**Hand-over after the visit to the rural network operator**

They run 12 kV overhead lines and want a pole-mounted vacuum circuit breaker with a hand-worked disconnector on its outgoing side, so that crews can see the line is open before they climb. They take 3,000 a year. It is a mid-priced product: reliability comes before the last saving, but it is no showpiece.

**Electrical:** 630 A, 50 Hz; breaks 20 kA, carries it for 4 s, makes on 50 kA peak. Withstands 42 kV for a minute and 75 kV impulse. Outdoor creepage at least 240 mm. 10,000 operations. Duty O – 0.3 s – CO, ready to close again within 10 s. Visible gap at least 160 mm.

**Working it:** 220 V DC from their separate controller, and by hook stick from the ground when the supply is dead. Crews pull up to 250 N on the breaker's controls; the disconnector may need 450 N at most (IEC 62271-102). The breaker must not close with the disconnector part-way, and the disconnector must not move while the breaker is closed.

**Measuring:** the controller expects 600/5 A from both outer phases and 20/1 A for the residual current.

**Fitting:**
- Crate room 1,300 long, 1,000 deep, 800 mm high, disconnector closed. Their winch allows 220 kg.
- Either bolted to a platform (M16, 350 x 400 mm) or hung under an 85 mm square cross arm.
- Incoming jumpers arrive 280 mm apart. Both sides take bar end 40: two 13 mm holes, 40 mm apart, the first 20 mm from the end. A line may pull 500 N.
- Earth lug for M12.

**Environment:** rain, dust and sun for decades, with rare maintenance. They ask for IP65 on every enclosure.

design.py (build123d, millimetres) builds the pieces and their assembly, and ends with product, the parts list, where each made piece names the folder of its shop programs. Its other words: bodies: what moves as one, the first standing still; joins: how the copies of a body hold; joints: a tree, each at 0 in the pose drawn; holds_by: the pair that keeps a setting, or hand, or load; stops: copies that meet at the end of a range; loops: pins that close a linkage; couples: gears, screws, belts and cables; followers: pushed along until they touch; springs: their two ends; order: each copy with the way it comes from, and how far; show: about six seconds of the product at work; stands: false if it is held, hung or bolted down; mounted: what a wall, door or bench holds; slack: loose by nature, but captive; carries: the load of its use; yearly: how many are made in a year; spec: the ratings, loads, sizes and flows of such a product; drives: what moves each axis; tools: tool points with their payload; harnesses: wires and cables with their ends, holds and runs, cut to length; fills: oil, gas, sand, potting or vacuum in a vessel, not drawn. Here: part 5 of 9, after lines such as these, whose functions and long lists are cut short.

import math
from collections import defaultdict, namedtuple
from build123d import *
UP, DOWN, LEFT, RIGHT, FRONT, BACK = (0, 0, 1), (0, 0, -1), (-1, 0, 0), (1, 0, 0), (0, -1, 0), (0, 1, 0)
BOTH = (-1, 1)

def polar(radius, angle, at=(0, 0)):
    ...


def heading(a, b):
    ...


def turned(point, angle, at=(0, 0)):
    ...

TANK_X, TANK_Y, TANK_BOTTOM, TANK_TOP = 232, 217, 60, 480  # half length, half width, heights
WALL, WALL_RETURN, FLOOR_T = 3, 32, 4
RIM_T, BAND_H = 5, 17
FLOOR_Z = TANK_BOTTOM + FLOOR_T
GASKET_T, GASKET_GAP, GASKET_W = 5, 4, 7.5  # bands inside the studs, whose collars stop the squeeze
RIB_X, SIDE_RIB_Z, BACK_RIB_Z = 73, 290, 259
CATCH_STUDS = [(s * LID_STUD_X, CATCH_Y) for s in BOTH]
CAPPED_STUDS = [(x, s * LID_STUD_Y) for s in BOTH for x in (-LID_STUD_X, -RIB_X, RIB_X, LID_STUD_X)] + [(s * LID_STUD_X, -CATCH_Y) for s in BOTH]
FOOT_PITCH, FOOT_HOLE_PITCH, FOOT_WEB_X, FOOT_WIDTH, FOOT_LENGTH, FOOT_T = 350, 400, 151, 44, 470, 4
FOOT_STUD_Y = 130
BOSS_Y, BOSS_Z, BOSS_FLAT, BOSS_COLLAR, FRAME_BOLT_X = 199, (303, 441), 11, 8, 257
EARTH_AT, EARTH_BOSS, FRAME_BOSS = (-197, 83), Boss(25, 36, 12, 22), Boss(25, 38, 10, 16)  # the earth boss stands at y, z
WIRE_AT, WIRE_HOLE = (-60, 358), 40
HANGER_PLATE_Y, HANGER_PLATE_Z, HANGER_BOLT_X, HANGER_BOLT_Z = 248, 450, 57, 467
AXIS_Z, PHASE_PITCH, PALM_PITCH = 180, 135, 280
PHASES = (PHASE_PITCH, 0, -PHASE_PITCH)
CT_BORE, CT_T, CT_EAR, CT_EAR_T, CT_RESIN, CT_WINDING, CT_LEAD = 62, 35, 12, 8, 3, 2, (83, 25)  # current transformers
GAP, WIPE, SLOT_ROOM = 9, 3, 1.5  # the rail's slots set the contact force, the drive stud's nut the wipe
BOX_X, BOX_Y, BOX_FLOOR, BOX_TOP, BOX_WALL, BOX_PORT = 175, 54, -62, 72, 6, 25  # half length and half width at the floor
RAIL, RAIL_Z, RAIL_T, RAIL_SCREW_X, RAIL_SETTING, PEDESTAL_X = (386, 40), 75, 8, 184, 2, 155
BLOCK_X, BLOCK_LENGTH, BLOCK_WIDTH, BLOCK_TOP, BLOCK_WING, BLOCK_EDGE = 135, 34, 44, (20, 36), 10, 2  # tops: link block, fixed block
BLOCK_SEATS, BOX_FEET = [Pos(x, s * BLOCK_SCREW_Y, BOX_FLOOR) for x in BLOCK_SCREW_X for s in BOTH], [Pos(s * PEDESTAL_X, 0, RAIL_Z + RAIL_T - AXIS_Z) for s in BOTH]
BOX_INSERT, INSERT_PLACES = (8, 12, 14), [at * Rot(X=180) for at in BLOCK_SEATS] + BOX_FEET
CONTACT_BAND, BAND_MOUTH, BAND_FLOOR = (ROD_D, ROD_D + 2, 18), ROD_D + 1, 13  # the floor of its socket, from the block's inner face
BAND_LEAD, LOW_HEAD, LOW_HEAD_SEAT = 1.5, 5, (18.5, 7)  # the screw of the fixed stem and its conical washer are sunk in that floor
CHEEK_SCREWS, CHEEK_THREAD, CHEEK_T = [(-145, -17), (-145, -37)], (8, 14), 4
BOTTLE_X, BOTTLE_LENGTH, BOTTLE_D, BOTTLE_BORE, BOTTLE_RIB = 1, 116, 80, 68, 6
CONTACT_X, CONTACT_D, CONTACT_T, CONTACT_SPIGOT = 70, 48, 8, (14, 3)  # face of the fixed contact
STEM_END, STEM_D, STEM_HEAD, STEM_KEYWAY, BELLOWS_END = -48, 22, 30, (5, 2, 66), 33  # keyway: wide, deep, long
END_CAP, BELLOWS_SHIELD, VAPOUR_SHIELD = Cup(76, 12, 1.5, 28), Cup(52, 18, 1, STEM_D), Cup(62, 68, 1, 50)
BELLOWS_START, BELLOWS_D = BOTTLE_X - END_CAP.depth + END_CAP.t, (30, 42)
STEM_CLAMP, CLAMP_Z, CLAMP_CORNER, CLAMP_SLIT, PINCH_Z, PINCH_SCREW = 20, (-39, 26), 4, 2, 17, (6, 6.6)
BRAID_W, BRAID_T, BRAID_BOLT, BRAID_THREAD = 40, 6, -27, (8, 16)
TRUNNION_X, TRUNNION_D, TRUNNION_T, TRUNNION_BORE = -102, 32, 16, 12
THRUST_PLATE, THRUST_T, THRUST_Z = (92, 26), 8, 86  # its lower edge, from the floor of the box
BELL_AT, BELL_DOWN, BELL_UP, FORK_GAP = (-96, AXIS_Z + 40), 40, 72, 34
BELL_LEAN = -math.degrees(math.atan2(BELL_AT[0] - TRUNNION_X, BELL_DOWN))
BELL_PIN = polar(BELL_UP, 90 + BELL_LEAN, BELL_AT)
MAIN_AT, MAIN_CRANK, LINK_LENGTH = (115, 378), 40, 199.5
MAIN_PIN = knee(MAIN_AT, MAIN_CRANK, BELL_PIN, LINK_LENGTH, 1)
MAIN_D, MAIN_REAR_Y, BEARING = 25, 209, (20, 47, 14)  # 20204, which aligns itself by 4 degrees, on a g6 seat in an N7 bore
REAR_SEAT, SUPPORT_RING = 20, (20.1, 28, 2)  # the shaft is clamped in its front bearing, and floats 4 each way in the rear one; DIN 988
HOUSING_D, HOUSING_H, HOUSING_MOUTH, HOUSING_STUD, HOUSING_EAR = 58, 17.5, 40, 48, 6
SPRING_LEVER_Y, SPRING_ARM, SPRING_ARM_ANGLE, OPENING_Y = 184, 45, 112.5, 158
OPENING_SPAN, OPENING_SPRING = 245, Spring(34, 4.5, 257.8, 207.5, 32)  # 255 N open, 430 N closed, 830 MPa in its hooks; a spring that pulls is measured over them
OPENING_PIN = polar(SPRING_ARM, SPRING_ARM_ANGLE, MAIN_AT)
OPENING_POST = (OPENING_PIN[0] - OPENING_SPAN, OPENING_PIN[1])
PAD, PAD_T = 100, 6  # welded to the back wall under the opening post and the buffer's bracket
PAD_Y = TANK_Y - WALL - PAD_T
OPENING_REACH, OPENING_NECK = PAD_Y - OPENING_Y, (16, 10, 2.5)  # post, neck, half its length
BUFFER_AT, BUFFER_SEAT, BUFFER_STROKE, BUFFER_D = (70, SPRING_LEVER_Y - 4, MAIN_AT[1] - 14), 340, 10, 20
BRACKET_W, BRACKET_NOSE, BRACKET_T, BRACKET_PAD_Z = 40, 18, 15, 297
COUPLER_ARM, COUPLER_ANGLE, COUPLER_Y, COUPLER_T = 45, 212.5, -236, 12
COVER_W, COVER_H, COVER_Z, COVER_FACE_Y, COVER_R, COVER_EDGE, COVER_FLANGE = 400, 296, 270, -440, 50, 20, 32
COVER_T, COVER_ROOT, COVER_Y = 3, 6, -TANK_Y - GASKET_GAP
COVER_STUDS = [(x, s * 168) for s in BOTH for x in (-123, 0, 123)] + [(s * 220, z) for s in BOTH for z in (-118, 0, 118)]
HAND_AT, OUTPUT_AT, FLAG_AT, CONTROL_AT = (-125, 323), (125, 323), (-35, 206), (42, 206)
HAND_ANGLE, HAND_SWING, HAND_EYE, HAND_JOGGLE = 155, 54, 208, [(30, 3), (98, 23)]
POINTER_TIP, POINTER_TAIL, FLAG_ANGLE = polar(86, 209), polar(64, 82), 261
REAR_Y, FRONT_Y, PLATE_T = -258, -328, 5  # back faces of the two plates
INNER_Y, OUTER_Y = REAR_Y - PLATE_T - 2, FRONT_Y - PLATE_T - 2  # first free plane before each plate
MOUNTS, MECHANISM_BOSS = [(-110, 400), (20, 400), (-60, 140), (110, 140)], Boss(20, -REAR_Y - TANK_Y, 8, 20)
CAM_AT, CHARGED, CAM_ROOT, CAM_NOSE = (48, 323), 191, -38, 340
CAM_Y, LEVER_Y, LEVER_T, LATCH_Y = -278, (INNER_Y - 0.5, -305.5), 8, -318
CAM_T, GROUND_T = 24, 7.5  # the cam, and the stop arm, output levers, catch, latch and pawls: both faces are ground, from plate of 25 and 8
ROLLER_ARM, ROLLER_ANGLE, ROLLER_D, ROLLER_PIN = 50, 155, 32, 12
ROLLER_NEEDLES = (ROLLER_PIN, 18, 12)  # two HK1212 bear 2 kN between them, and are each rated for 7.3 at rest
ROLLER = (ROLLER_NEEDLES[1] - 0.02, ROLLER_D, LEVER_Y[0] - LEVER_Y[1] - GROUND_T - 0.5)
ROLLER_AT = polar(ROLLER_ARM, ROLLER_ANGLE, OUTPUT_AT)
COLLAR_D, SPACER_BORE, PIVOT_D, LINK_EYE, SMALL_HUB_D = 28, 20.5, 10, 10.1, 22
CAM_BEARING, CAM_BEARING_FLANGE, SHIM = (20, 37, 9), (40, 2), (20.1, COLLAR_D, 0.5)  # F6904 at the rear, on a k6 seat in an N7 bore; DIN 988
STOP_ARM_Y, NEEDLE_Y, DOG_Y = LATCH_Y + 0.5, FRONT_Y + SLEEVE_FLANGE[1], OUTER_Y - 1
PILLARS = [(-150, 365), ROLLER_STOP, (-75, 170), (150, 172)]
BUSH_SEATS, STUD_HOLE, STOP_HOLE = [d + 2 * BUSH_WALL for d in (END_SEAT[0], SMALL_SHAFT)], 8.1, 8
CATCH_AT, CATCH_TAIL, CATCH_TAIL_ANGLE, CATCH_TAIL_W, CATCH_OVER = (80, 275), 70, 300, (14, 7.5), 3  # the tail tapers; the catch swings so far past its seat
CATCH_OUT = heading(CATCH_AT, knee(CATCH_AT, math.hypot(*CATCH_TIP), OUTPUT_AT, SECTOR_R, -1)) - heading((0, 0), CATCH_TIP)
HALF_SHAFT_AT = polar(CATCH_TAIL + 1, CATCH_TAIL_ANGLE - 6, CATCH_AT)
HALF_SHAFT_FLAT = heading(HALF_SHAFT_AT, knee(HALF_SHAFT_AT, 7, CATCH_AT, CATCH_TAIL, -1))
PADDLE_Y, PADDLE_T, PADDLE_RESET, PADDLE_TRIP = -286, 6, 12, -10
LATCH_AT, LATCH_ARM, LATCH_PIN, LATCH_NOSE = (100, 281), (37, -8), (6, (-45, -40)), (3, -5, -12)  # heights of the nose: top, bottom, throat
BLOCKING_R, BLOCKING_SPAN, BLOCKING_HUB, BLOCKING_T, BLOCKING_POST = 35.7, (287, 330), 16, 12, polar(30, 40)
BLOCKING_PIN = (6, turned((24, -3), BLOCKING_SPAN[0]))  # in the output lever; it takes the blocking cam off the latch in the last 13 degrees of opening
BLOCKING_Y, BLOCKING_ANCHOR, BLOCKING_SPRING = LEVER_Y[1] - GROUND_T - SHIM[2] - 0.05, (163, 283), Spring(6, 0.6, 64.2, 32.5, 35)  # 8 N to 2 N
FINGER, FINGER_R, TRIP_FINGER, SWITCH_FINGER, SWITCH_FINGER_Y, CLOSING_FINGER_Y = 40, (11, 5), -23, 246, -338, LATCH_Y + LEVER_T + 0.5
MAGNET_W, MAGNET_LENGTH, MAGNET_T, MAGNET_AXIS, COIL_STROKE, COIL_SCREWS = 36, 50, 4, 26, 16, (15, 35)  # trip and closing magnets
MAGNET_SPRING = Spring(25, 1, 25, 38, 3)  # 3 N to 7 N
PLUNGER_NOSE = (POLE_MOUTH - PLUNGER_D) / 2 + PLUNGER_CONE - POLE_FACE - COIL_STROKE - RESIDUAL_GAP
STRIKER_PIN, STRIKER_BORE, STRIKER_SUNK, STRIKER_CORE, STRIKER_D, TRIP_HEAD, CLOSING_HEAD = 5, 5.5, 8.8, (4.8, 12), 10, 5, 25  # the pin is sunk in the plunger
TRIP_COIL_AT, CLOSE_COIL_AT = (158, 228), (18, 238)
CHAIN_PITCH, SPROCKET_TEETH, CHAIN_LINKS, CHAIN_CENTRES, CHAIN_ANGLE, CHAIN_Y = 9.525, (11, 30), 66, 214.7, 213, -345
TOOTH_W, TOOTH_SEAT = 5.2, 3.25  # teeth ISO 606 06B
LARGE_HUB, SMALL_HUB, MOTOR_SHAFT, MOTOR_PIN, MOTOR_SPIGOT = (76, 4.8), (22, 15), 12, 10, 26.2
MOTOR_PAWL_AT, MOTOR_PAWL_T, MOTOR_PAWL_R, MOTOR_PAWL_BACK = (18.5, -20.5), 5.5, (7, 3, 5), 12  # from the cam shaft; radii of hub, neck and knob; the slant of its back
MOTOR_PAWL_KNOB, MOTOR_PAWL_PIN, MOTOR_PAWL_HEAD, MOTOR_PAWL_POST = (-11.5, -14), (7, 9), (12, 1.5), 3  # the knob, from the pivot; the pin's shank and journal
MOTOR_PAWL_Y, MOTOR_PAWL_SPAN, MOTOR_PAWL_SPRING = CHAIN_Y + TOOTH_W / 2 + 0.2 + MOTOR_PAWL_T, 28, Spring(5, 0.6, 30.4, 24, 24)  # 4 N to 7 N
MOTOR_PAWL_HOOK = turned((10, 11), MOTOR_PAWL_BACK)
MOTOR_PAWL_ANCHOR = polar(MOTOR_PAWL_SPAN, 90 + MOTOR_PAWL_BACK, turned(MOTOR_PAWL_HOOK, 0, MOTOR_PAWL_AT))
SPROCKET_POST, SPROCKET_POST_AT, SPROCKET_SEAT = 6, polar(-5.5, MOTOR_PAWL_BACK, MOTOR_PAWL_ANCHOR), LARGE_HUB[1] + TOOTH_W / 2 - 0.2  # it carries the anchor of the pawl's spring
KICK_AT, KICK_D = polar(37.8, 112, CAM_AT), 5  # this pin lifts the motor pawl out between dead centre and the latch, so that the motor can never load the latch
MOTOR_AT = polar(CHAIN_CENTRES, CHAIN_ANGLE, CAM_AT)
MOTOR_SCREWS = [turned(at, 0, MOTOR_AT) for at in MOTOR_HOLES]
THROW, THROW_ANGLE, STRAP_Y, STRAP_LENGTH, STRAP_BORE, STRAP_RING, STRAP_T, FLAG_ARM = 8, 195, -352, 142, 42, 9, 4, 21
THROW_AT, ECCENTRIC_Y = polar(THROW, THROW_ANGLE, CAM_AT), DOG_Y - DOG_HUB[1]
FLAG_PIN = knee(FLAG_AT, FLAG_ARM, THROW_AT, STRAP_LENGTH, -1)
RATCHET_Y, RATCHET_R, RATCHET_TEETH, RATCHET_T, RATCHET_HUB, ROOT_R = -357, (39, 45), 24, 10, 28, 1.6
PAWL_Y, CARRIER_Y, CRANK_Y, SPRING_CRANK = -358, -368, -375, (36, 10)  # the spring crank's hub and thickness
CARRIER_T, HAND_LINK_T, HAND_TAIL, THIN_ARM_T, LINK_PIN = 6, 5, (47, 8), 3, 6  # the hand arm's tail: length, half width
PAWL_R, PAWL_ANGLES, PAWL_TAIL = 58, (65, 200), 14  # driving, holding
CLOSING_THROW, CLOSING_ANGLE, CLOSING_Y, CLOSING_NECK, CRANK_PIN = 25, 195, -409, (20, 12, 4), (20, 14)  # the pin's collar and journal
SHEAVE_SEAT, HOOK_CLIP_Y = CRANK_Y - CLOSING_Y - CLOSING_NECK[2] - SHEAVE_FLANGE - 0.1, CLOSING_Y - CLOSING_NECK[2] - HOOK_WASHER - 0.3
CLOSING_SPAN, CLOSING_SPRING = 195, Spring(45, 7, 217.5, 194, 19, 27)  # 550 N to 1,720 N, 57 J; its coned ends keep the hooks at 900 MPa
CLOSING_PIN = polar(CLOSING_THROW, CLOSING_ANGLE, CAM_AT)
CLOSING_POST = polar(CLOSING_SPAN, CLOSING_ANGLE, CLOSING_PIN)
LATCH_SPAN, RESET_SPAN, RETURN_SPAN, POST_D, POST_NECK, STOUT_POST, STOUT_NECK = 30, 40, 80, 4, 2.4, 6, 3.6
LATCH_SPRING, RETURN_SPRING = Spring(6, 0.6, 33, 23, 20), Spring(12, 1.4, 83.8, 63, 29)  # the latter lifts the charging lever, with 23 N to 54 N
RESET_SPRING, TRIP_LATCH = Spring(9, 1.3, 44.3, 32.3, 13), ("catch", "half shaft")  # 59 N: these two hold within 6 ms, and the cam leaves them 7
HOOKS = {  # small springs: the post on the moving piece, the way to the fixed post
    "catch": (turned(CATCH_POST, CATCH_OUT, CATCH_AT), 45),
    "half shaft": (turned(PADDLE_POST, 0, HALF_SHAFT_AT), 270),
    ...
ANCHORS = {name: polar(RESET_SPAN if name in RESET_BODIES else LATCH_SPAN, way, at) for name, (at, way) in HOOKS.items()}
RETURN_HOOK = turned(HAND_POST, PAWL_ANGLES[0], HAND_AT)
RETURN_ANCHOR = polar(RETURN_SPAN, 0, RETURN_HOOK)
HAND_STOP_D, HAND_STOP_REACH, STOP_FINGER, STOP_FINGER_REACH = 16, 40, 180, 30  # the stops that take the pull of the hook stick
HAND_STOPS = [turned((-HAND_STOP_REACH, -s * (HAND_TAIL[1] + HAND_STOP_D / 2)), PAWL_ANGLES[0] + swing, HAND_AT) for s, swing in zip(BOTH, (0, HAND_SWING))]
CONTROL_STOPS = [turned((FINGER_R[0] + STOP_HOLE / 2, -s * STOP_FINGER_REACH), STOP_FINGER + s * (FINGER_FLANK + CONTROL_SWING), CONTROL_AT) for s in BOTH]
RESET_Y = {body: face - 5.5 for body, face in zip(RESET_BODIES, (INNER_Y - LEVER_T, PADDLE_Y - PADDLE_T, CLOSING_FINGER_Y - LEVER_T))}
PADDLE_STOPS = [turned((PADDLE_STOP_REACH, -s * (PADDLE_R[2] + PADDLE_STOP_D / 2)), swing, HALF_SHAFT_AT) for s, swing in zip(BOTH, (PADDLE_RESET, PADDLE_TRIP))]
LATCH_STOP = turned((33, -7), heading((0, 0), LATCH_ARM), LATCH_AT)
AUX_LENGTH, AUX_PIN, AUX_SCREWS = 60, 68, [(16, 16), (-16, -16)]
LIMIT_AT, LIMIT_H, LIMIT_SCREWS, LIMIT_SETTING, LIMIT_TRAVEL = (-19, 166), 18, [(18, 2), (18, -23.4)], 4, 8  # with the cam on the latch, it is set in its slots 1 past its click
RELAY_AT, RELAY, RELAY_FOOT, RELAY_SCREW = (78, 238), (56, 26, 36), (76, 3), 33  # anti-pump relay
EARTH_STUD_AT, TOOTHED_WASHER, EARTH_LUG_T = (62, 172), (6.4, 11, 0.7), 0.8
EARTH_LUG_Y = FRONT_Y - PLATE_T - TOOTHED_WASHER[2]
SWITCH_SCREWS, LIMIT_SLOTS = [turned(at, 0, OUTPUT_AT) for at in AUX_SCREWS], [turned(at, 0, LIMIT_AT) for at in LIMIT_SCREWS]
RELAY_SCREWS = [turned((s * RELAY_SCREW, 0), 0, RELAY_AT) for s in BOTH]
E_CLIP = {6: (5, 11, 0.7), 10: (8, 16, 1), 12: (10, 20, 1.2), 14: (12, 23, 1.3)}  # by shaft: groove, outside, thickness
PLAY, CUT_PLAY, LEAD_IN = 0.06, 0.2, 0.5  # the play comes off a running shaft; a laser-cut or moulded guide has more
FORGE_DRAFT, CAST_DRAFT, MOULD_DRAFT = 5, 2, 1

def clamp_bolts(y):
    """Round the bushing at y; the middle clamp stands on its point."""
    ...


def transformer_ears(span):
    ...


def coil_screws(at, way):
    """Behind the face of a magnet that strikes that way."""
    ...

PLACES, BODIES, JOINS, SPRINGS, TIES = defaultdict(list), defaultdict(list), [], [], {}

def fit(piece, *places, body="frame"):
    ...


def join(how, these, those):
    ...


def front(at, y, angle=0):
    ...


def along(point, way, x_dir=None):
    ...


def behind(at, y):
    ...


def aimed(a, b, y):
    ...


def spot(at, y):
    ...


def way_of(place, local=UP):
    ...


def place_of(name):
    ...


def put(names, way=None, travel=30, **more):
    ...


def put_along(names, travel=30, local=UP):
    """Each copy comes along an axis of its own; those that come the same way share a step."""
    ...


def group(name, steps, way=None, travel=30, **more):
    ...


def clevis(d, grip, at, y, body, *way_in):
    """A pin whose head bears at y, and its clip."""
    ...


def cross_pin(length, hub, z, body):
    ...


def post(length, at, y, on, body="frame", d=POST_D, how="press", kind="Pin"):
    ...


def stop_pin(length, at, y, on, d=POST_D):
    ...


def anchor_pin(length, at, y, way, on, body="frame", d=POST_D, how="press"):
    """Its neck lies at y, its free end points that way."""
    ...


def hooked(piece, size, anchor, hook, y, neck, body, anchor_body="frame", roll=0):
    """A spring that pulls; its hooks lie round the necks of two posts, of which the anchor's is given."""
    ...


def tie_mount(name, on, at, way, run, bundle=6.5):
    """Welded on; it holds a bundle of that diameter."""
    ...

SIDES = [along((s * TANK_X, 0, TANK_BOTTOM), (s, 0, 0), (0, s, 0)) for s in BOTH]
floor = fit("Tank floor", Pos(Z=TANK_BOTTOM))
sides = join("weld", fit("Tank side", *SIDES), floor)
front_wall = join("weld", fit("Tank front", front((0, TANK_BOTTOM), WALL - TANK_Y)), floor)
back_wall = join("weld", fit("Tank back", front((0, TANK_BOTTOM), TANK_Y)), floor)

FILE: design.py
rim = fit("Rim", Pos(Z=TANK_TOP - RIM_T))
bands = join("weld", fit("Rim band", *[Pos(Z=TANK_TOP - RIM_T - BAND_H) * Rot(Z=a) for a in (180, 0)]), sides)
join("weld", bands[:1], bands[1:])
join("weld", sides + bands, front_wall)
join("weld", sides + bands, back_wall)
join("weld", sides + front_wall + back_wall + bands, rim)
TRANSFORMERS = [along((WALL - TANK_X, y, AXIS_Z), RIGHT, BACK) for y in PHASES if y]
ZERO_SEQUENCE = along((TANK_X - WALL, 0, AXIS_Z), LEFT, FRONT)
EARS = [at * Pos(ear) for at in TRANSFORMERS for ear in transformer_ears(0)], [ZERO_SEQUENCE * Pos(ear) for ear in transformer_ears(2 * PHASE_PITCH)]
HOUSINGS = [front(MAIN_AT, y) for y in (PAD_Y, -TANK_Y)]
FOOT_STUDS = [along((a * FOOT_PITCH / 2, b * FOOT_STUD_Y, TANK_BOTTOM), DOWN) for a in BOTH for b in BOTH]
HANGER_BOLTS = [(a * HANGER_BOLT_X, b) for b in BOTH for a in BOTH]
EARTH = along((-TANK_X, *EARTH_AT), LEFT)
COVER = front((0, COVER_Z), COVER_Y)

bosses = [
    *join("weld", fit("Clamp boss", *[side * Pos(a, AXIS_Z - TANK_BOTTOM + b) for y in PHASES for a, b in clamp_bolts(y) for side in SIDES]), sides),
    *join("weld", fit("Frame boss", *[along((s * TANK_X, k * BOSS_Y, z), (s, 0, 0), (0, k, 0)) for k in BOTH for z in BOSS_Z for s in BOTH]), sides),
    *join("weld", fit("Earth boss", EARTH), sides),
    *join("weld", fit("Hanger boss", *[along((x, s * (TANK_Y + WALL), HANGER_BOLT_Z), (0, s, 0)) for x, s in HANGER_BOLTS]), bands),
    *join("weld", fit("Mechanism boss", *[front(at, -TANK_Y) for at in MOUNTS]), front_wall),
    *join("weld", fit("Collar stud M10x20", *[Pos(*at, TANK_TOP) for at in CATCH_STUDS + CAPPED_STUDS]), rim),
    *join("weld", fit("Collar stud M8x17", *[COVER * Pos(*at, -GASKET_GAP) for at in COVER_STUDS]), 6 * front_wall + 3 * sides[:1] + 3 * sides[1:]),
    *join("weld", fit("Weld stud M10x16", *FOOT_STUDS), floor),
]
floor_bosses = join("weld", fit("Floor boss", *[Pos(s * RAIL_SCREW_X, y, FLOOR_Z) for y in PHASES for s in BOTH]), floor)
ear_studs = join("weld", fit("Weld stud M6x16", *EARS[0], *EARS[1]), 4 * sides[:1] + 4 * sides[1:])
inner_studs = [
    *join("weld", fit("Weld stud M8x22", *[HOUSINGS[0] * Pos(s * HOUSING_STUD, 0, -PAD_T) for s in BOTH]), back_wall),
    *join("weld", fit("Weld stud M8x16", *[HOUSINGS[1] * Pos(X=s * HOUSING_STUD) for s in BOTH]), front_wall),
    *tie_mount("left 1", sides[:1], (WALL - TANK_X, 75, 336), RIGHT, FRONT), *tie_mount("left 2", sides[:1], (WALL - TANK_X, -65, 336), RIGHT, FRONT),
    *tie_mount("right 1", sides[1:], (TANK_X - WALL, -50, 336), LEFT, FRONT), *tie_mount("right 2", sides[1:], (TANK_X - WALL, -130, 420), LEFT, FRONT),
    *tie_mount("front 1", front_wall, (-150, WALL - TANK_Y, 355), BACK, RIGHT, 8), *tie_mount("front 2", front_wall, (150, WALL - TANK_Y, 420), BACK, LEFT),
    *tie_mount("front 3", front_wall, (10, WALL - TANK_Y, 420), BACK, LEFT), *tie_mount("front 4", front_wall, (-95, WALL - TANK_Y, 420), BACK, LEFT),
]
side_ribs = join("weld", fit("Long rib", *[Pos(s * (TANK_X - WALL), 0, SIDE_RIB_Z) * Rot(Z=s * 90) for s in BOTH]), sides)
outer_ribs = (join("weld", fit("Long rib", *[along((s * RIB_X, 0, TANK_BOTTOM), LEFT, BACK) for s in BOTH]), floor)
              + join("weld", fit("Short rib", *[along((s * RIB_X, TANK_Y, BACK_RIB_Z), LEFT, UP) for s in BOTH]), back_wall))
wall_pads = join("weld", fit("Wall pad", *[front(at, TANK_Y - WALL) for at in (OPENING_POST, (BUFFER_AT[0], BRACKET_PAD_Z))]), back_wall)
wall_brackets = join("weld", fit("Opening post", front(OPENING_POST, PAD_Y)) + fit("Buffer bracket", Pos(*BUFFER_AT[:2], BUFFER_SEAT)), wall_pads)
feet = fit("Foot", *[Rot(Z=a) * Pos(X=FOOT_WEB_X) for a in (180, 0)])
ORDER = [
    *put(floor), *put(floor_bosses, UP), *put_along(sides, 50), *put_along(ear_studs, 10), *put_along(side_ribs, 10, BACK),
    *put(back_wall, BACK), *put(wall_pads, FRONT), *put(wall_brackets, FRONT), *put(front_wall, FRONT),
    *put_along(inner_studs, 10), *put_along(outer_ribs, 10, BACK), *put(rim, UP), *put_along(bands, TANK_X + 10, RIGHT), *put_along(bosses, 10),
    *put(fit("Grommet", front(WIRE_AT, WALL - TANK_Y)), FRONT), *put(feet, DOWN), *put(fit("Nut M10", *[at * Pos(Z=FOOT_T) for at in FOOT_STUDS]), DOWN, 15),
]

# Current transformers
for name, kind, at in (("A", "Transformer", TRANSFORMERS[0]), ("C", "Transformer", TRANSFORMERS[1]), ("N", "Zero sequence", ZERO_SEQUENCE)):
    core = fit(f"{kind} core", at)
    winding = join("glue", fit(f"{kind} winding", at), core)
    case = join("overmould", fit(f"{kind} case", at), winding)
    ORDER += group(f"transformer {name}", put(core) + put(winding, in_place="wound") + put(case, in_place="poured"), path=[way_of(at, (0, 0, 35)), [0, 0, 150], [0, -at.position.Y / 3, 5], [0, 0, 250]])
for ears in EARS:
    ORDER += put(fit("Nut M6", *[at * Pos(Z=CT_EAR_T) for at in ears]), path=[way_of(ears[0], (0, 0, 40)), [0, 0, 400]])

# Poles
POLES, pole_steps = {}, {}
for phase, y in zip("ABC", PHASES):
    def axis(x, way=RIGHT, z=0):
        return along((x, y, AXIS_Z + z), way, BACK)

    centre, moving, carrier, bell = Pos(0, y, AXIS_Z), f"contact {phase}", f"trunnion {phase}", f"bell crank {phase}"
    envelope = fit("Envelope", axis(BOTTLE_X))
    caps = join("braze", fit("End cap", axis(BOTTLE_X - END_CAP.depth), axis(BOTTLE_X + BOTTLE_LENGTH + END_CAP.depth, LEFT)), envelope)
    shield = join("braze", fit("Vapour shield", axis(BOTTLE_X + (BOTTLE_LENGTH + VAPOUR_SHIELD.depth) / 2, LEFT)), envelope)
    fixed_stem = join("braze", fit("Fixed stem", axis(CONTACT_X + CONTACT_T)), caps[1:])
    fixed_contact = join("braze", fit("Contact", axis(CONTACT_X)), fixed_stem)
    stem = fit("Moving stem", axis(STEM_END), body=moving)
    contact = join("braze", fit("Mirrored contact", axis(CONTACT_X - GAP, LEFT), body=moving), stem)
    bellows_shield = join("braze", fit("Bellows shield", axis(BELLOWS_END + BELLOWS_SHIELD.t, LEFT), body=moving), stem)
    bellows = join("braze", fit("Bellows", axis(BELLOWS_START)), caps)
    guide = join("glue", fit("Stem guide", axis(BOTTLE_X - END_CAP.depth)), caps)
    fixed_block, link_block = fit("Fixed block", centre * Pos(X=BLOCK_X)), fit("Link block", centre * Rot(Z=180) * Pos(X=BLOCK_X))
    contact_bands = join("snap", fit("Contact band", *[axis(s * (BLOCK_X + BAND_FLOOR), (s, 0, 0)) for s in BOTH]), link_block + fixed_block)
    clamp = join("clamp", fit("Stem clamp", centre * Pos(X=STEM_END), body=moving), stem)
    pinch_screw = fit("Screw M6x35", along((STEM_END + STEM_CLAMP / 2, y - BRAID_W / 2, AXIS_Z + PINCH_Z), FRONT), body=moving)
    braid = fit("Flexible link", centre)
    SPRINGS.append({"copy": braid[0], "from": ["frame", [BRAID_T / 2 - BLOCK_X, y, AXIS_Z + BRAID_BOLT]], "to": [moving, [STEM_END - BRAID_T / 2, y, AXIS_Z + BRAID_BOLT]]})
    braid_bolts = [put_along(fit("Conical washer M8", at, body=body), 5) + put_along(fit("Bolt M8x20", at * Pos(Z=2), body=body), 22)
                   for at, body in ((axis(STEM_END - BRAID_T, LEFT, BRAID_BOLT), moving), (axis(BRAID_T - BLOCK_X, RIGHT, BRAID_BOLT), "frame"))]
    stud, spring = fit("Drive stud", axis(STEM_END, LEFT), body=moving), fit("Contact spring", axis(STEM_END, LEFT), body=moving)
    trunnion = fit("Trunnion", front((TRUNNION_X, AXIS_Z), y, 90), body=carrier)
    stud_nut = fit("Lock nut M10", axis(TRUNNION_X - TRUNNION_T / 2, LEFT), body=moving)
    bell_crank = fit("Bell crank", front(BELL_AT, y, BELL_LEAN), body=bell)
    cheeks = fit("Pivot cheek", *[front((0, AXIS_Z), y + s * (BLOCK_WIDTH + CHEEK_T) / 2) for s in BOTH])
    cheek_screws = fit("Screw M8x16", *[along((x, y + s * (BLOCK_WIDTH / 2 + CHEEK_T), AXIS_Z + z), (0, s, 0)) for s in BOTH for x, z in CHEEK_SCREWS])
    box, rail = fit("Insulating box", centre), fit("Pole rail", Pos(0, y, RAIL_Z))
    inserts = fit("Box insert", *[centre * at for at in INSERT_PLACES])
    JOINS.extend([box[0], insert, "overmould"] for insert in inserts)
    SPRINGS += [{"copy": bellows[0], "from": ["frame", [BELLOWS_START, y, AXIS_Z]], "to": [moving, [BELLOWS_END, y, AXIS_Z]]},
                {"copy": spring[0], "from": [moving, [STEM_END, y, AXIS_Z]], "to": [carrier, [TRUNNION_X + TRUNNION_T / 2, y, AXIS_Z]]}]
    stem_seat = axis(BLOCK_X + BAND_FLOOR - LOW_HEAD_SEAT[1])
    thrust_plates = join("glue", fit("Thrust plate", *[centre * Rot(Z=a) * along((BOX_WALL - BOX_X, 0, BOX_FLOOR), RIGHT, BACK) * Rot(X=-MOULD_DRAFT) * Pos(Y=THRUST_Z) for a in (0, 180)]), box)
    POLES[phase] = {"y": y, "contacts": contact + fixed_contact, "nut": stud_nut[0], "trunnion": trunnion[0]}
    live_parts = [
        *put(envelope), *put(shield, RIGHT, 100),
        *group(f"fixed end {phase}", put(fixed_stem) + put(fixed_contact, LEFT) + put(caps[1:], RIGHT), RIGHT, 60),
        *group(f"moving end {phase}", put(stem) + put(contact, RIGHT) + put(bellows_shield, LEFT, 90) + put(bellows, LEFT, 90) + put(caps[:1], LEFT, 60), LEFT, 70),
        *put(guide, LEFT, 70), *put(fixed_block, RIGHT), *put(fit("Conical washer M8", stem_seat), RIGHT, 50), *put(fit("Low screw M8x25", stem_seat * Pos(Z=2)), RIGHT, 55),
        *put(clamp, LEFT), *put(pinch_screw, FRONT, 40), *put(stud, LEFT), *put(spring, LEFT, 80),
        *put(trunnion, LEFT), *put(stud_nut, LEFT), *put(braid, DOWN), *braid_bolts[0], *put(link_block, LEFT), *braid_bolts[1],
        *put_along(contact_bands), *put_along(bell_crank, 30, BACK), *put(cheeks[:1], FRONT), *put(cheeks[1:], BACK), *put_along(cheek_screws),
        *clevis(10, BLOCK_WIDTH + 2 * CHEEK_T, BELL_AT, y + BLOCK_WIDTH / 2 + CHEEK_T, "frame"),
    ]
    pole_steps[phase] = group(f"pole {phase}", [
        *put(box), *put_along(inserts, 15, DOWN), *put(rail, DOWN), *put(fit("Screw M8x20", *[along((s * PEDESTAL_X, y, RAIL_Z), DOWN) for s in BOTH]), DOWN),
        *group(f"live parts {phase}", live_parts, UP, 140), *put_along(thrust_plates[1:], 50, BACK),
        *put(fit("Screw M8x20", *[centre * at * Pos(Z=BLOCK_WING) for at in BLOCK_SEATS]), UP), *put_along(thrust_plates[:1], 50, BACK),
    ], path=[[0, 0, 10], [0, -y / 2, 0], [0, 0, 410]] if y else [[0, 0, 420]])
    pole_steps[phase] += put(fit("Screw M8x16", *[Pos(s * RAIL_SCREW_X, y, RAIL_Z + RAIL_T) for s in BOTH]), UP)
ORDER += pole_steps["A"] + pole_steps["C"] + pole_steps["B"]

# Main shaft
housings = fit("Bearing housing", *HOUSINGS)
outer_rings = join("press", fit("Bearing outer ring", *[at * Pos(Z=1) for at in HOUSINGS]), housings)
main_shaft = fit("Main shaft", front(MAIN_AT, MAIN_REAR_Y, COUPLER_ANGLE), body="main shaft")
inner_rings = fit("Bearing inner ring", *[at * Pos(Z=1) for at in HOUSINGS], body="main shaft")
main_cranks = join("weld", fit("Main crank", *[front(MAIN_AT, y + s * (FORK_GAP + CHEEK_T) / 2, heading(MAIN_AT, MAIN_PIN)) for y in reversed(PHASES) for s in BOTH], body="main shaft"), main_shaft)
spring_lever = join("weld", fit("Spring lever", front(MAIN_AT, SPRING_LEVER_Y), body="main shaft"), main_shaft)
buffer = fit("Buffer", Pos(BUFFER_AT)) + fit("Buffer rod", Pos(BUFFER_AT), body="buffer rod")
ORDER += [
    *put(fit("Bearing pad", HOUSINGS[0] * Pos(Z=-PAD_T)), FRONT), *group("rear bearing", put(housings[:1]) + put([outer_rings[0], inner_rings[0]], BACK), FRONT),
    *put(fit("Nut M8", *[HOUSINGS[0] * Pos(s * HOUSING_STUD, 0, HOUSING_EAR) for s in BOTH]), path=[[0, -30, 0], [0, 0, 140]]),
    *put(fit("Thin nut M20", Pos(*BUFFER_AT[:2], BUFFER_SEAT)), path=[[0, -25, 0], [0, 0, 170]]), *put(buffer, path=[[0, 0, 60], [0, -20, 0], [0, 0, 160]]),
    *group("main shaft", put(main_shaft) + put(main_cranks + spring_lever, BACK, 380) + put(anchor_pin(32, OPENING_PIN, OPENING_Y, FRONT, spring_lever, "main shaft", 10, "weld"), FRONT),
           path=[[0, -30, 0], [0, 0, -73.5], [0, -420, 0]]),
    *group("front bearing", put(housings[1:]) + put([outer_rings[1], inner_rings[1]], BACK), FRONT),
    *put(fit("Nut M8", *[HOUSINGS[1] * Pos(s * HOUSING_STUD, 0, HOUSING_EAR) for s in BOTH]), FRONT, 12),
    *[step for k in (2, 1) for step in put(fit("Support ring", front(MAIN_AT, COUPLER_Y + k * SUPPORT_RING[2]), body="main shaft"), FRONT)],
]
for phase, y in zip("ABC", PHASES):
    grip = FORK_GAP + 2 * CHEEK_T
    ORDER += put(fit("Insulating link", aimed(BELL_PIN, MAIN_PIN, y), body=f"link {phase}"), path=[[-10, 0, 5], [-40, 0, 20], [0, -25, 0], [0, 0, 200]])
    for at, body, aside in ((BELL_PIN, f"bell crank {phase}", -35), (MAIN_PIN, "main shaft", 45)):
        ORDER += clevis(10, grip, at, y + grip / 2, body, [aside, 0, 0], [0, -20, 0], [0, 0, 230])
ORDER += put(hooked("Opening spring", OPENING_SPRING, OPENING_POST, OPENING_PIN, OPENING_Y, OPENING_NECK[1], "main shaft"), UP, 80)


def coupler_crank(at, body):
    crank = fit("Coupler crank", front(at, COUPLER_Y, COUPLER_ANGLE), body=body)
    return put(crank) + put(post(20, polar(COUPLER_ARM, COUPLER_ANGLE, at), COUPLER_Y, crank, body, 10, "weld"), FRONT)


def end_bolt(place, body):
    return put_along(fit("Wide washer M8", place, body=body), 10) + put_along(fit("Bolt M8x16", place * Pos(Z=2), body=body), 20)


COUPLER_PINS = [polar(COUPLER_ARM, COUPLER_ANGLE, at) for at in (OUTPUT_AT, MAIN_AT)]
ORDER += group("main coupler crank", coupler_crank(MAIN_AT, "main shaft"), FRONT) + end_bolt(front(MAIN_AT, COUPLER_Y - LEVER_T), "main shaft")

# Spring mechanism
rear_plate, front_plate = fit("Rear plate", front((0, 0), REAR_Y)), fit("Front plate", front((0, 0), FRONT_Y))
SMALL_SHAFTS = {"hand lever": HAND_AT, "charge flag": FLAG_AT, "control lever": CONTROL_AT, "half shaft": HALF_SHAFT_AT}
rear_bushes = join("press", fit("Bush 20", behind(OUTPUT_AT, REAR_Y - PLATE_T)) + fit("Bush 14", *[behind(at, REAR_Y - PLATE_T) for at in SMALL_SHAFTS.values()]), rear_plate)
front_bushes = join("press", fit("Bush 20", front(OUTPUT_AT, FRONT_Y)) + fit("Bush 14", *[front(at, FRONT_Y) for at in SMALL_SHAFTS.values()]), front_plate)
latch_stop = stop_pin(16, LATCH_STOP, FRONT_Y - PLATE_T + 16, front_plate)
paddle_stops = join("weld", fit("Paddle stop", *[front(at, REAR_Y - PLATE_T) for at in PADDLE_STOPS]), rear_plate)
hand_stops = join("weld", fit("Hand stop", *[front(at, FRONT_Y - PLATE_T) for at in HAND_STOPS]), front_plate)
control_stops = [name for at in CONTROL_STOPS for name in stop_pin(16, at, REAR_Y, rear_plate, STOP_HOLE)]
catch = fit("Trip catch", front(CATCH_AT, LEVER_Y[0], CATCH_OUT), body="catch")
latch = fit("Closing latch", front(LATCH_AT, LATCH_Y), body="closing latch")
latch_pin = post(26, turned(LATCH_PIN[1], 0, LATCH_AT), LATCH_Y - GROUND_T + 26, latch, "closing latch", LATCH_PIN[0], kind="Grooved pin")
half_shaft = fit("Half shaft", front(HALF_SHAFT_AT, REAR_Y, HALF_SHAFT_FLAT), body="half shaft")
TRIP_COIL, CLOSE_COIL = along(spot(TRIP_COIL_AT, REAR_Y - PLATE_T - MAGNET_AXIS), DOWN, BACK), along(spot(CLOSE_COIL_AT, FRONT_Y + MAGNET_AXIS), RIGHT, FRONT)
MAGNETS = {}
for name, at, pin in (("trip", TRIP_COIL, "Stainless grooved pin 5x40"), ("closing", CLOSE_COIL, "Stainless grooved pin 5x60")):
    body, frame, bobbin = f"{name} plunger", fit("Magnet frame", at), fit("Magnet bobbin", at)
    winding, pole = join("glue", fit("Magnet winding", at), bobbin), join("press", fit("Magnet pole", at), frame)
    plunger, seats = fit("Magnet plunger", at, body=body), [at * Pos(Z=-MAGNET_LENGTH - z) for z in (0, MAGNET_SPRING.fitted)]
    pin = join("press", fit(pin, at * Pos(Z=PLUNGER_NOSE - STRIKER_SUNK), body=body), plunger)
    head, spring = join("press", fit(f"{name.title()} striker", at, body=body), pin), fit("Magnet spring", seats[1])
    guide = join("press", fit("Plunger guide", seats[0]), frame)
    SPRINGS.append({"copy": spring[0], "from": ["frame", list(seats[0].position)], "to": [body, list(seats[1].position)]})
    MAGNETS[name] = {"winding": winding[0], "pole": pole[0], "guide": guide[0], "plunger": plunger[0], "striker": head[0], "steps": [
        *put(frame), *group(f"{name} coil", put(join("glue", bobbin, frame)) + put(winding, in_place="wound"), way_of(at, LEFT), MAGNET_W + 2),
        *put_along(pole, MAGNET_LENGTH + 2, DOWN), *put_along(guide, local=DOWN), *put_along(spring, local=DOWN),
        *group(body, put(plunger) + put_along(pin), way_of(at, DOWN), 80), *put_along(head)]}
motor = fit("Motor", front(MOTOR_AT, FRONT_Y)) + fit("Motor shaft", front(MOTOR_AT, FRONT_Y), body="motor")
small_sprocket = fit("Small sprocket", front(MOTOR_AT, CHAIN_Y), body="motor")
cam_shaft, cam = fit("Cam shaft", front(CAM_AT, REAR_Y, CLOSING_ANGLE), body="cam shaft"), fit("Cam", front(CAM_AT, CAM_Y), body="cam shaft")
CAM_BEARINGS = behind(CAM_AT, REAR_Y - PLATE_T - CAM_BEARING_FLANGE[1]), front(CAM_AT, NEEDLE_Y)
bearing_sleeve = join("press", fit("Bearing sleeve", CAM_BEARINGS[1]), front_plate)
cam_bearing = join("press", fit("Cam bearing outer ring", CAM_BEARINGS[0]), rear_plate) + join("press", fit("Cam bearing inner ring", CAM_BEARINGS[0], body="cam shaft"), cam_shaft)
needle_bearing = join("press", fit("Needle bearing", CAM_BEARINGS[1]), bearing_sleeve)
stop_arm = fit("Stop arm", front(CAM_AT, STOP_ARM_Y, 270 - CHARGED), body="cam shaft")
drive_dog, large_sprocket = fit("Drive dog", front(CAM_AT, DOG_Y), body="cam shaft"), fit("Large sprocket", front(CAM_AT, CHAIN_Y, CLOSING_ANGLE), body="large sprocket")
MOTOR_PIVOT, MOTOR_ANCHOR = (turned(at, 0, CAM_AT) for at in (MOTOR_PAWL_AT, MOTOR_PAWL_ANCHOR))
MOTOR_HOOK, MOTOR_HOOK_Y, MOTOR_HOOK_WAY = turned(MOTOR_PAWL_HOOK, 0, MOTOR_PIVOT), MOTOR_PAWL_Y - MOTOR_PAWL_T / 2, spot(polar(1, MOTOR_PAWL_BACK), 0)
motor_pawl, kick_pin = fit("Motor pawl", front(MOTOR_PIVOT, MOTOR_PAWL_Y), body="motor pawl"), stop_pin(12, KICK_AT, FRONT_Y, front_plate, KICK_D)
sprocket_post = join("press", fit("Sprocket post", front(turned(SPROCKET_POST_AT, 0, CAM_AT), CHAIN_Y + TOOTH_W / 2, MOTOR_PAWL_BACK), body="large sprocket"), large_sprocket)
sprocket_steps = [
    *put(large_sprocket), *put(sprocket_post, BACK), *put_along(anchor_pin(12, MOTOR_ANCHOR, MOTOR_HOOK_Y, MOTOR_HOOK_WAY, sprocket_post, "large sprocket", MOTOR_PAWL_POST)),
    *group("motor pawl", put(motor_pawl) + put_along(anchor_pin(12, MOTOR_HOOK, MOTOR_HOOK_Y, MOTOR_HOOK_WAY, motor_pawl, "motor pawl", MOTOR_PAWL_POST)), BACK),
    *put(join("press", fit("Motor pawl pin", front(MOTOR_PIVOT, CHAIN_Y + TOOTH_W / 2), body="large sprocket"), large_sprocket), BACK),
    *put(hooked("Motor pawl spring", MOTOR_PAWL_SPRING, MOTOR_ANCHOR, MOTOR_HOOK, MOTOR_HOOK_Y, 0.6 * MOTOR_PAWL_POST, "motor pawl", "large sprocket", 90), MOTOR_HOOK_WAY, 8),
]
chain = fit("Chain", front(CAM_AT, CHAIN_Y, CHAIN_ANGLE))
ratchet = fit("Ratchet", front(CAM_AT, RATCHET_Y, PAWL_ANGLES[0]), body="cam shaft")
spring_crank = fit("Spring crank", front(CAM_AT, CRANK_Y, CLOSING_ANGLE), body="cam shaft")
output_shaft = fit("Output shaft", front(OUTPUT_AT, REAR_Y, COUPLER_ANGLE), body="output shaft")
output_levers = fit("Output lever", *[front(OUTPUT_AT, y) for y in LEVER_Y], body="output shaft")
roller = fit("Roller", front(ROLLER_AT, LEVER_Y[0] - GROUND_T - 0.25), body="output shaft")
roller_needles = join("press", fit("Roller bearing", *[place_of(roller[0]) * Pos(Z=z) for z in (LEAD_IN, ROLLER[2] - ROLLER_NEEDLES[2] - LEAD_IN)], body="output shaft"), roller)
shims = fit("Shim", *[front(OUTPUT_AT, y) for y in (LEVER_Y[1] - GROUND_T, BLOCKING_Y - BLOCKING_T - 0.05, INNER_Y)], body="output shaft")  # picked to suit the blocking cam's plate
blocking_cam, BLOCKING_HOOK = fit("Blocking cam", front(OUTPUT_AT, BLOCKING_Y), body="blocking cam"), turned(BLOCKING_POST, 0, OUTPUT_AT)
blocking_pin = post(16, turned(BLOCKING_PIN[1], 0, OUTPUT_AT), LEVER_Y[1], output_levers[1:], "output shaft", BLOCKING_PIN[0], kind="Grooved pin")
control_shaft = fit("Control shaft", front(CONTROL_AT, REAR_Y), body="control lever")
fingers = join("weld", fit("Finger", front(CONTROL_AT, PADDLE_Y + (LEVER_T - PADDLE_T) / 2, TRIP_FINGER), front(CONTROL_AT, CLOSING_FINGER_Y, 90), front(CONTROL_AT, INNER_Y, STOP_FINGER), body="control lever"), control_shaft)
flag_shaft = fit("Flag shaft", front(FLAG_AT, REAR_Y, FLAG_ANGLE), body="charge flag")
switch_finger = join("weld", fit("Finger", front(FLAG_AT, SWITCH_FINGER_Y, SWITCH_FINGER), body="charge flag"), flag_shaft)
flag_arm = join("weld", fit("Flag arm", front(FLAG_AT, STRAP_Y + 3.5, heading(FLAG_AT, FLAG_PIN)), body="charge flag"), flag_shaft)
hand_shaft = fit("Hand shaft", front(HAND_AT, REAR_Y, HAND_ANGLE), body="hand lever")
hand_arm = join("weld", fit("Hand arm", front(HAND_AT, CARRIER_Y, PAWL_ANGLES[0]), body="hand lever"), hand_shaft)
PAWL_PINS, HAND_PIN = [polar(PAWL_R, a, CAM_AT) for a in PAWL_ANGLES], polar(PAWL_R, PAWL_ANGLES[0], HAND_AT)
pawl_carrier = fit("Pawl carrier", front(CAM_AT, CARRIER_Y, PAWL_ANGLES[0]), body="pawl carrier")
pawls = {name: fit("Pawl", front(at, PAWL_Y, a), body=name) for name, at, a in zip(("driving pawl", "holding pawl"), PAWL_PINS, PAWL_ANGLES)}
auxiliary = fit("Auxiliary switch", front(OUTPUT_AT, FRONT_Y - PLATE_T)) + fit("Auxiliary rotor", front(OUTPUT_AT, FRONT_Y - PLATE_T, COUPLER_ANGLE), body="output shaft")
LIMIT_BUTTON = along((LIMIT_AT[0] + 7, FRONT_Y - PLATE_T - LIMIT_H / 2, LIMIT_AT[1]), LEFT)
limit_switch = fit("Limit switch", front(LIMIT_AT, FRONT_Y - PLATE_T)) + fit("Limit button", LIMIT_BUTTON, body="limit button")
relay = fit("Anti-pump relay", front(RELAY_AT, FRONT_Y - PLATE_T))
earth_stud = join("weld", fit("Earth stud", front(EARTH_STUD_AT, FRONT_Y - PLATE_T)), front_plate)


def with_post(body, piece, y, way=FRONT):
    return put(piece) + put(anchor_pin(16, HOOKS[body][0], y, way, piece, body), way)


def latch_spring(body, y, way=FRONT, anchor_body="frame"):
    return put(hooked("Latch spring", LATCH_SPRING, ANCHORS[body], HOOKS[body][0], y, POST_NECK, body, anchor_body), way, 8)


def reset_anchor(body, length, way, plate):
    return anchor_pin(length, ANCHORS[body], RESET_Y[body], way, plate, d=STOUT_POST)


def reset_spring(body, way=FRONT):
    return put(hooked("Reset spring", RESET_SPRING, ANCHORS[body], HOOKS[body][0], RESET_Y[body], STOUT_NECK, body), way, 10)


def shaft_clips(*bodies):
    return put([name for body in bodies for name in fit("E-clip 12", *[front(SMALL_SHAFTS[body], y, 270) for y in (REAR_Y + 2 + E_CLIP[14][2], OUTER_Y)], body=body)], UP, 18)


front_plate_steps = [
    *put(front_plate), *put(join("weld", fit("Pawl stud", front(PAWL_PINS[1], FRONT_Y - PLATE_T)), front_plate) + hand_stops, FRONT),
    *put(tie_mount("front plate", front_plate, (133, FRONT_Y - PLATE_T, 205), FRONT, UP, 8) + earth_stud, FRONT), *put(front_bushes + kick_pin, BACK),
    *put(bearing_sleeve, BACK), *put(needle_bearing, BACK), *put(anchor_pin(30, BLOCKING_ANCHOR, BLOCKING_Y + 4, BACK, front_plate), BACK),
    *put(latch_stop + anchor_pin(24, ANCHORS["closing latch"], LATCH_Y + 4, BACK, front_plate) + reset_anchor("control lever", 16, BACK, front_plate), BACK),
    *put(anchor_pin(30, ANCHORS["holding pawl"], PAWL_Y + 4, FRONT, front_plate) + anchor_pin(35, RETURN_ANCHOR, PAWL_Y, FRONT, front_plate), FRONT),
    *put(fit("Latch stud", behind(LATCH_AT, FRONT_Y)), BACK), *put(fit("Nut M8", front(LATCH_AT, FRONT_Y - PLATE_T)), FRONT),
    *group("closing latch", with_post("closing latch", latch, LATCH_Y + 4, BACK) + put(latch_pin, BACK), BACK),
    *put(fit("E-clip 8", front(LATCH_AT, LATCH_Y + 1.2, 270)), UP, 15), *latch_spring("closing latch", LATCH_Y + 4, BACK),
    *group("control shaft", put(control_shaft) + put(fingers, BACK, 80) + put(anchor_pin(16, HOOKS["control lever"][0], RESET_Y["control lever"], FRONT, fingers[1:2], "control lever"), FRONT), BACK, 140),
    *reset_spring("control lever", LEFT),
    *group("closing magnet", MAGNETS["closing"]["steps"], BACK, 40), *put(motor, BACK, 40),
    *put(fit("Screw M4x10", *[front(at, FRONT_Y - PLATE_T) for at in coil_screws(CLOSE_COIL_AT, 0)]) + fit("Screw M5x12", *[front(at, FRONT_Y - PLATE_T) for at in MOTOR_SCREWS]), FRONT),
]
mechanism_steps = [
    *put(rear_plate), *put(tie_mount("rear plate 1", rear_plate, (30, REAR_Y - PLATE_T, 150), FRONT, RIGHT, 10) + tie_mount("rear plate 2", rear_plate, (-92, REAR_Y - PLATE_T, 328), FRONT, DOWN, 9.5)
                           + tie_mount("rear plate 3", rear_plate, (-85, REAR_Y - PLATE_T, 154), FRONT, RIGHT, 10.5), FRONT),
    *put(paddle_stops, FRONT), *put(cam_bearing, FRONT), *put(rear_bushes + control_stops, FRONT),

    *put(reset_anchor("catch", 25, FRONT, rear_plate) + reset_anchor("half shaft", 45, FRONT, rear_plate), FRONT),
    *put(fit("Pillar", *[front(at, REAR_Y - PLATE_T) for at in PILLARS]) + fit("Closing post", front(CLOSING_POST, REAR_Y - PLATE_T)) + fit("Latch stud", front(CATCH_AT, REAR_Y - PLATE_T)), FRONT),
    *put(fit("Screw M8x16", *[behind(at, REAR_Y) for at in (*PILLARS, CLOSING_POST)]) + fit("Nut M8", behind(CATCH_AT, REAR_Y)), BACK),
    *group("trip latch", [*with_post("half shaft", half_shaft, RESET_Y["half shaft"]), *group("catch", with_post("catch", catch, RESET_Y["catch"]), spot(polar(1, CATCH_TAIL_ANGLE - 180), 0), 10)], FRONT, 40),
    *put(fit("E-clip 8", front(CATCH_AT, LEVER_Y[0] - GROUND_T - 0.2, 270)), UP, 15), *reset_spring("catch"), *reset_spring("half shaft"),
    *group("output shaft", [*put(output_shaft), *put(output_levers[:1], BACK, 40), *put(output_levers[1:], FRONT, 160),
                            *group("roller", put(roller) + put(roller_needles[:1], BACK) + put(roller_needles[1:], FRONT), UP, 40),
                            *put(post(50, ROLLER_AT, LEVER_Y[0] + 1, output_levers, "output shaft", ROLLER_PIN, kind="Hardened pin"), FRONT, 55),
                            *put(blocking_pin + shims[:1], FRONT, 150),
                            *group("blocking cam", put(blocking_cam) + put(anchor_pin(16, BLOCKING_HOOK, BLOCKING_Y + 4, BACK, blocking_cam, "blocking cam"), BACK), FRONT, 160), *put(shims[1:2], FRONT, 150), *put(shims[2:], BACK, 40),
                            *group("cam shaft", put(cam_shaft) + put(cam, BACK, 40) + put(fit("Shaft spacer", front(CAM_AT, INNER_Y), body="cam shaft"), BACK)
                                   + put(stop_arm, FRONT, 70), LEFT, 60)],
           FRONT, 50),
    *group("trip magnet", MAGNETS["trip"]["steps"], RIGHT, 40), *put(fit("Screw M4x10", *[behind(at, REAR_Y) for at in coil_screws(TRIP_COIL_AT, 270)]), BACK),
    *group("front plate", front_plate_steps, FRONT, 150), *put(fit("Screw M8x16", *[front(at, FRONT_Y - PLATE_T) for at in PILLARS]), FRONT),
    *put(hooked("Blocking spring", BLOCKING_SPRING, BLOCKING_ANCHOR, BLOCKING_HOOK, BLOCKING_Y + 4, POST_NECK, "blocking cam"), RIGHT),
    *put(fit("Coupler", front(COUPLER_PINS[0], COUPLER_Y - LEVER_T - 1, heading(*COUPLER_PINS)), body="coupler"), BACK),
    *group("output coupler crank", coupler_crank(OUTPUT_AT, "output shaft"), BACK), *end_bolt(behind(OUTPUT_AT, COUPLER_Y), "output shaft"),
    *group("flag shaft", put(flag_shaft) + put(switch_finger + flag_arm, FRONT, 120), FRONT, 90),
    *group("hand shaft", put(hand_shaft) + put(hand_arm, FRONT, 130) + put(anchor_pin(20, RETURN_HOOK, PAWL_Y, BACK, hand_arm, "hand lever"), BACK), FRONT, 90),
    *shaft_clips(*SMALL_SHAFTS), *put(hooked("Return spring", RETURN_SPRING, RETURN_ANCHOR, RETURN_HOOK, PAWL_Y, POST_NECK, "hand lever"), UP),
    *put(limit_switch, FRONT), *put(fit("Screw M4x30", *[front(at, FRONT_Y - PLATE_T - LIMIT_H) for at in LIMIT_SLOTS]), FRONT),
    *put(fit("Conical washer M4", *[behind(at, FRONT_Y) for at in LIMIT_SLOTS]), BACK, 10), *put(fit("Nut M4", *[behind(at, FRONT_Y + 1) for at in LIMIT_SLOTS]), BACK, 10),
    *put(fit("Toothed washer M6", place_of(earth_stud[0])), FRONT), *put(fit("Nut M6", front(EARTH_STUD_AT, EARTH_LUG_Y - EARTH_LUG_T)), FRONT),
    *put(relay, FRONT), *put(fit("Screw M4x8", *[front(at, FRONT_Y - PLATE_T - RELAY_FOOT[1]) for at in RELAY_SCREWS]), FRONT, 40),
    *put(small_sprocket, FRONT), *put_along(cross_pin(SMALL_HUB[0], small_sprocket, MOTOR_PIN, "motor")),
    *put(drive_dog, FRONT, 60), *group("large sprocket", sprocket_steps, FRONT, 60), *put(chain, in_place="opened"),
    *put(fit("Eccentric", front(CAM_AT, ECCENTRIC_Y, THROW_ANGLE), body="cam shaft"), FRONT, 40),
    *put(fit("Strap", front(THROW_AT, STRAP_Y, heading(THROW_AT, FLAG_PIN)), body="strap"), FRONT, 40), *clevis(6, 7.5, FLAG_PIN, STRAP_Y + 3.5, "charge flag"),
    *put(ratchet, FRONT, 40), *group("holding pawl", with_post("holding pawl", pawls["holding pawl"], PAWL_Y + 4, BACK), FRONT),
    *put(fit("E-clip 8", front(PAWL_PINS[1], PAWL_Y - GROUND_T - 0.2, 90)), DOWN, 15), *latch_spring("holding pawl", PAWL_Y + 4, spot(polar(1, PAWL_ANGLES[1]), 0)),
    *group("pawl carrier", [*put(pawl_carrier), *put(anchor_pin(24, ANCHORS["driving pawl"], PAWL_Y + 4, BACK, pawl_carrier, "pawl carrier"), BACK),
                            *put(fit("Washer M10", front(PAWL_PINS[0], PAWL_Y - LEVER_T), body="pawl carrier"), BACK),
                            *group("driving pawl", with_post("driving pawl", pawls["driving pawl"], PAWL_Y + 4, BACK), BACK),
                            *put(fit("Hand link", front(HAND_PIN, CARRIER_Y - CARRIER_T - 0.5), body="hand link"), FRONT), *clevis(10, 22, PAWL_PINS[0], PAWL_Y + 0.3, "pawl carrier"),
                            *latch_spring("driving pawl", PAWL_Y + 4, BACK, "pawl carrier")], FRONT, 40),
    *clevis(10, 11.5, HAND_PIN, CARRIER_Y, "hand lever"),
    *group("spring crank", put(spring_crank) + put(join("weld", fit("Crank pin", front(CLOSING_PIN, CRANK_Y), body="cam shaft"), spring_crank), FRONT), FRONT),
    *put_along(cross_pin(SPRING_CRANK[0], spring_crank, SPRING_CRANK[1] / 2, "cam shaft"), 40),
    *put(fit("Spring sheave", front(CLOSING_PIN, CLOSING_Y), body="cam shaft"), FRONT),
    *put(hooked("Closing spring", CLOSING_SPRING, CLOSING_POST, CLOSING_PIN, CLOSING_Y, CLOSING_NECK[1], "cam shaft"), FRONT, 35),
    *[step for d, at, body in ((CRANK_PIN[1], CLOSING_PIN, "cam shaft"), (CLOSING_NECK[1], CLOSING_POST, "frame"))
      for step in put(fit(f"Washer M{d}", front(at, CLOSING_Y - CLOSING_NECK[2]), body=body), FRONT) + put(fit(f"E-clip {E_CLIP[d][0]}", front(at, HOOK_CLIP_Y, 270), body=body), UP)],
    *put(auxiliary, FRONT, 130), *put(fit("Screw M4x65", *[front(turned(at, 0, OUTPUT_AT), FRONT_Y - PLATE_T - AUX_LENGTH) for at in AUX_SCREWS]), FRONT, 70),
    *put_along(cross_pin(SMALL_HUB_D, auxiliary[1:], AUX_PIN, "output shaft")),
]
mount_screws = fit("Screw M8x20", *[front(at, REAR_Y - PLATE_T) for at in MOUNTS])
ORDER += group("mechanism", mechanism_steps, FRONT, 50) + put(mount_screws, FRONT)

# Bushings; they go in after the poles have been set in their slots, with the breaker closed
RISERS = []
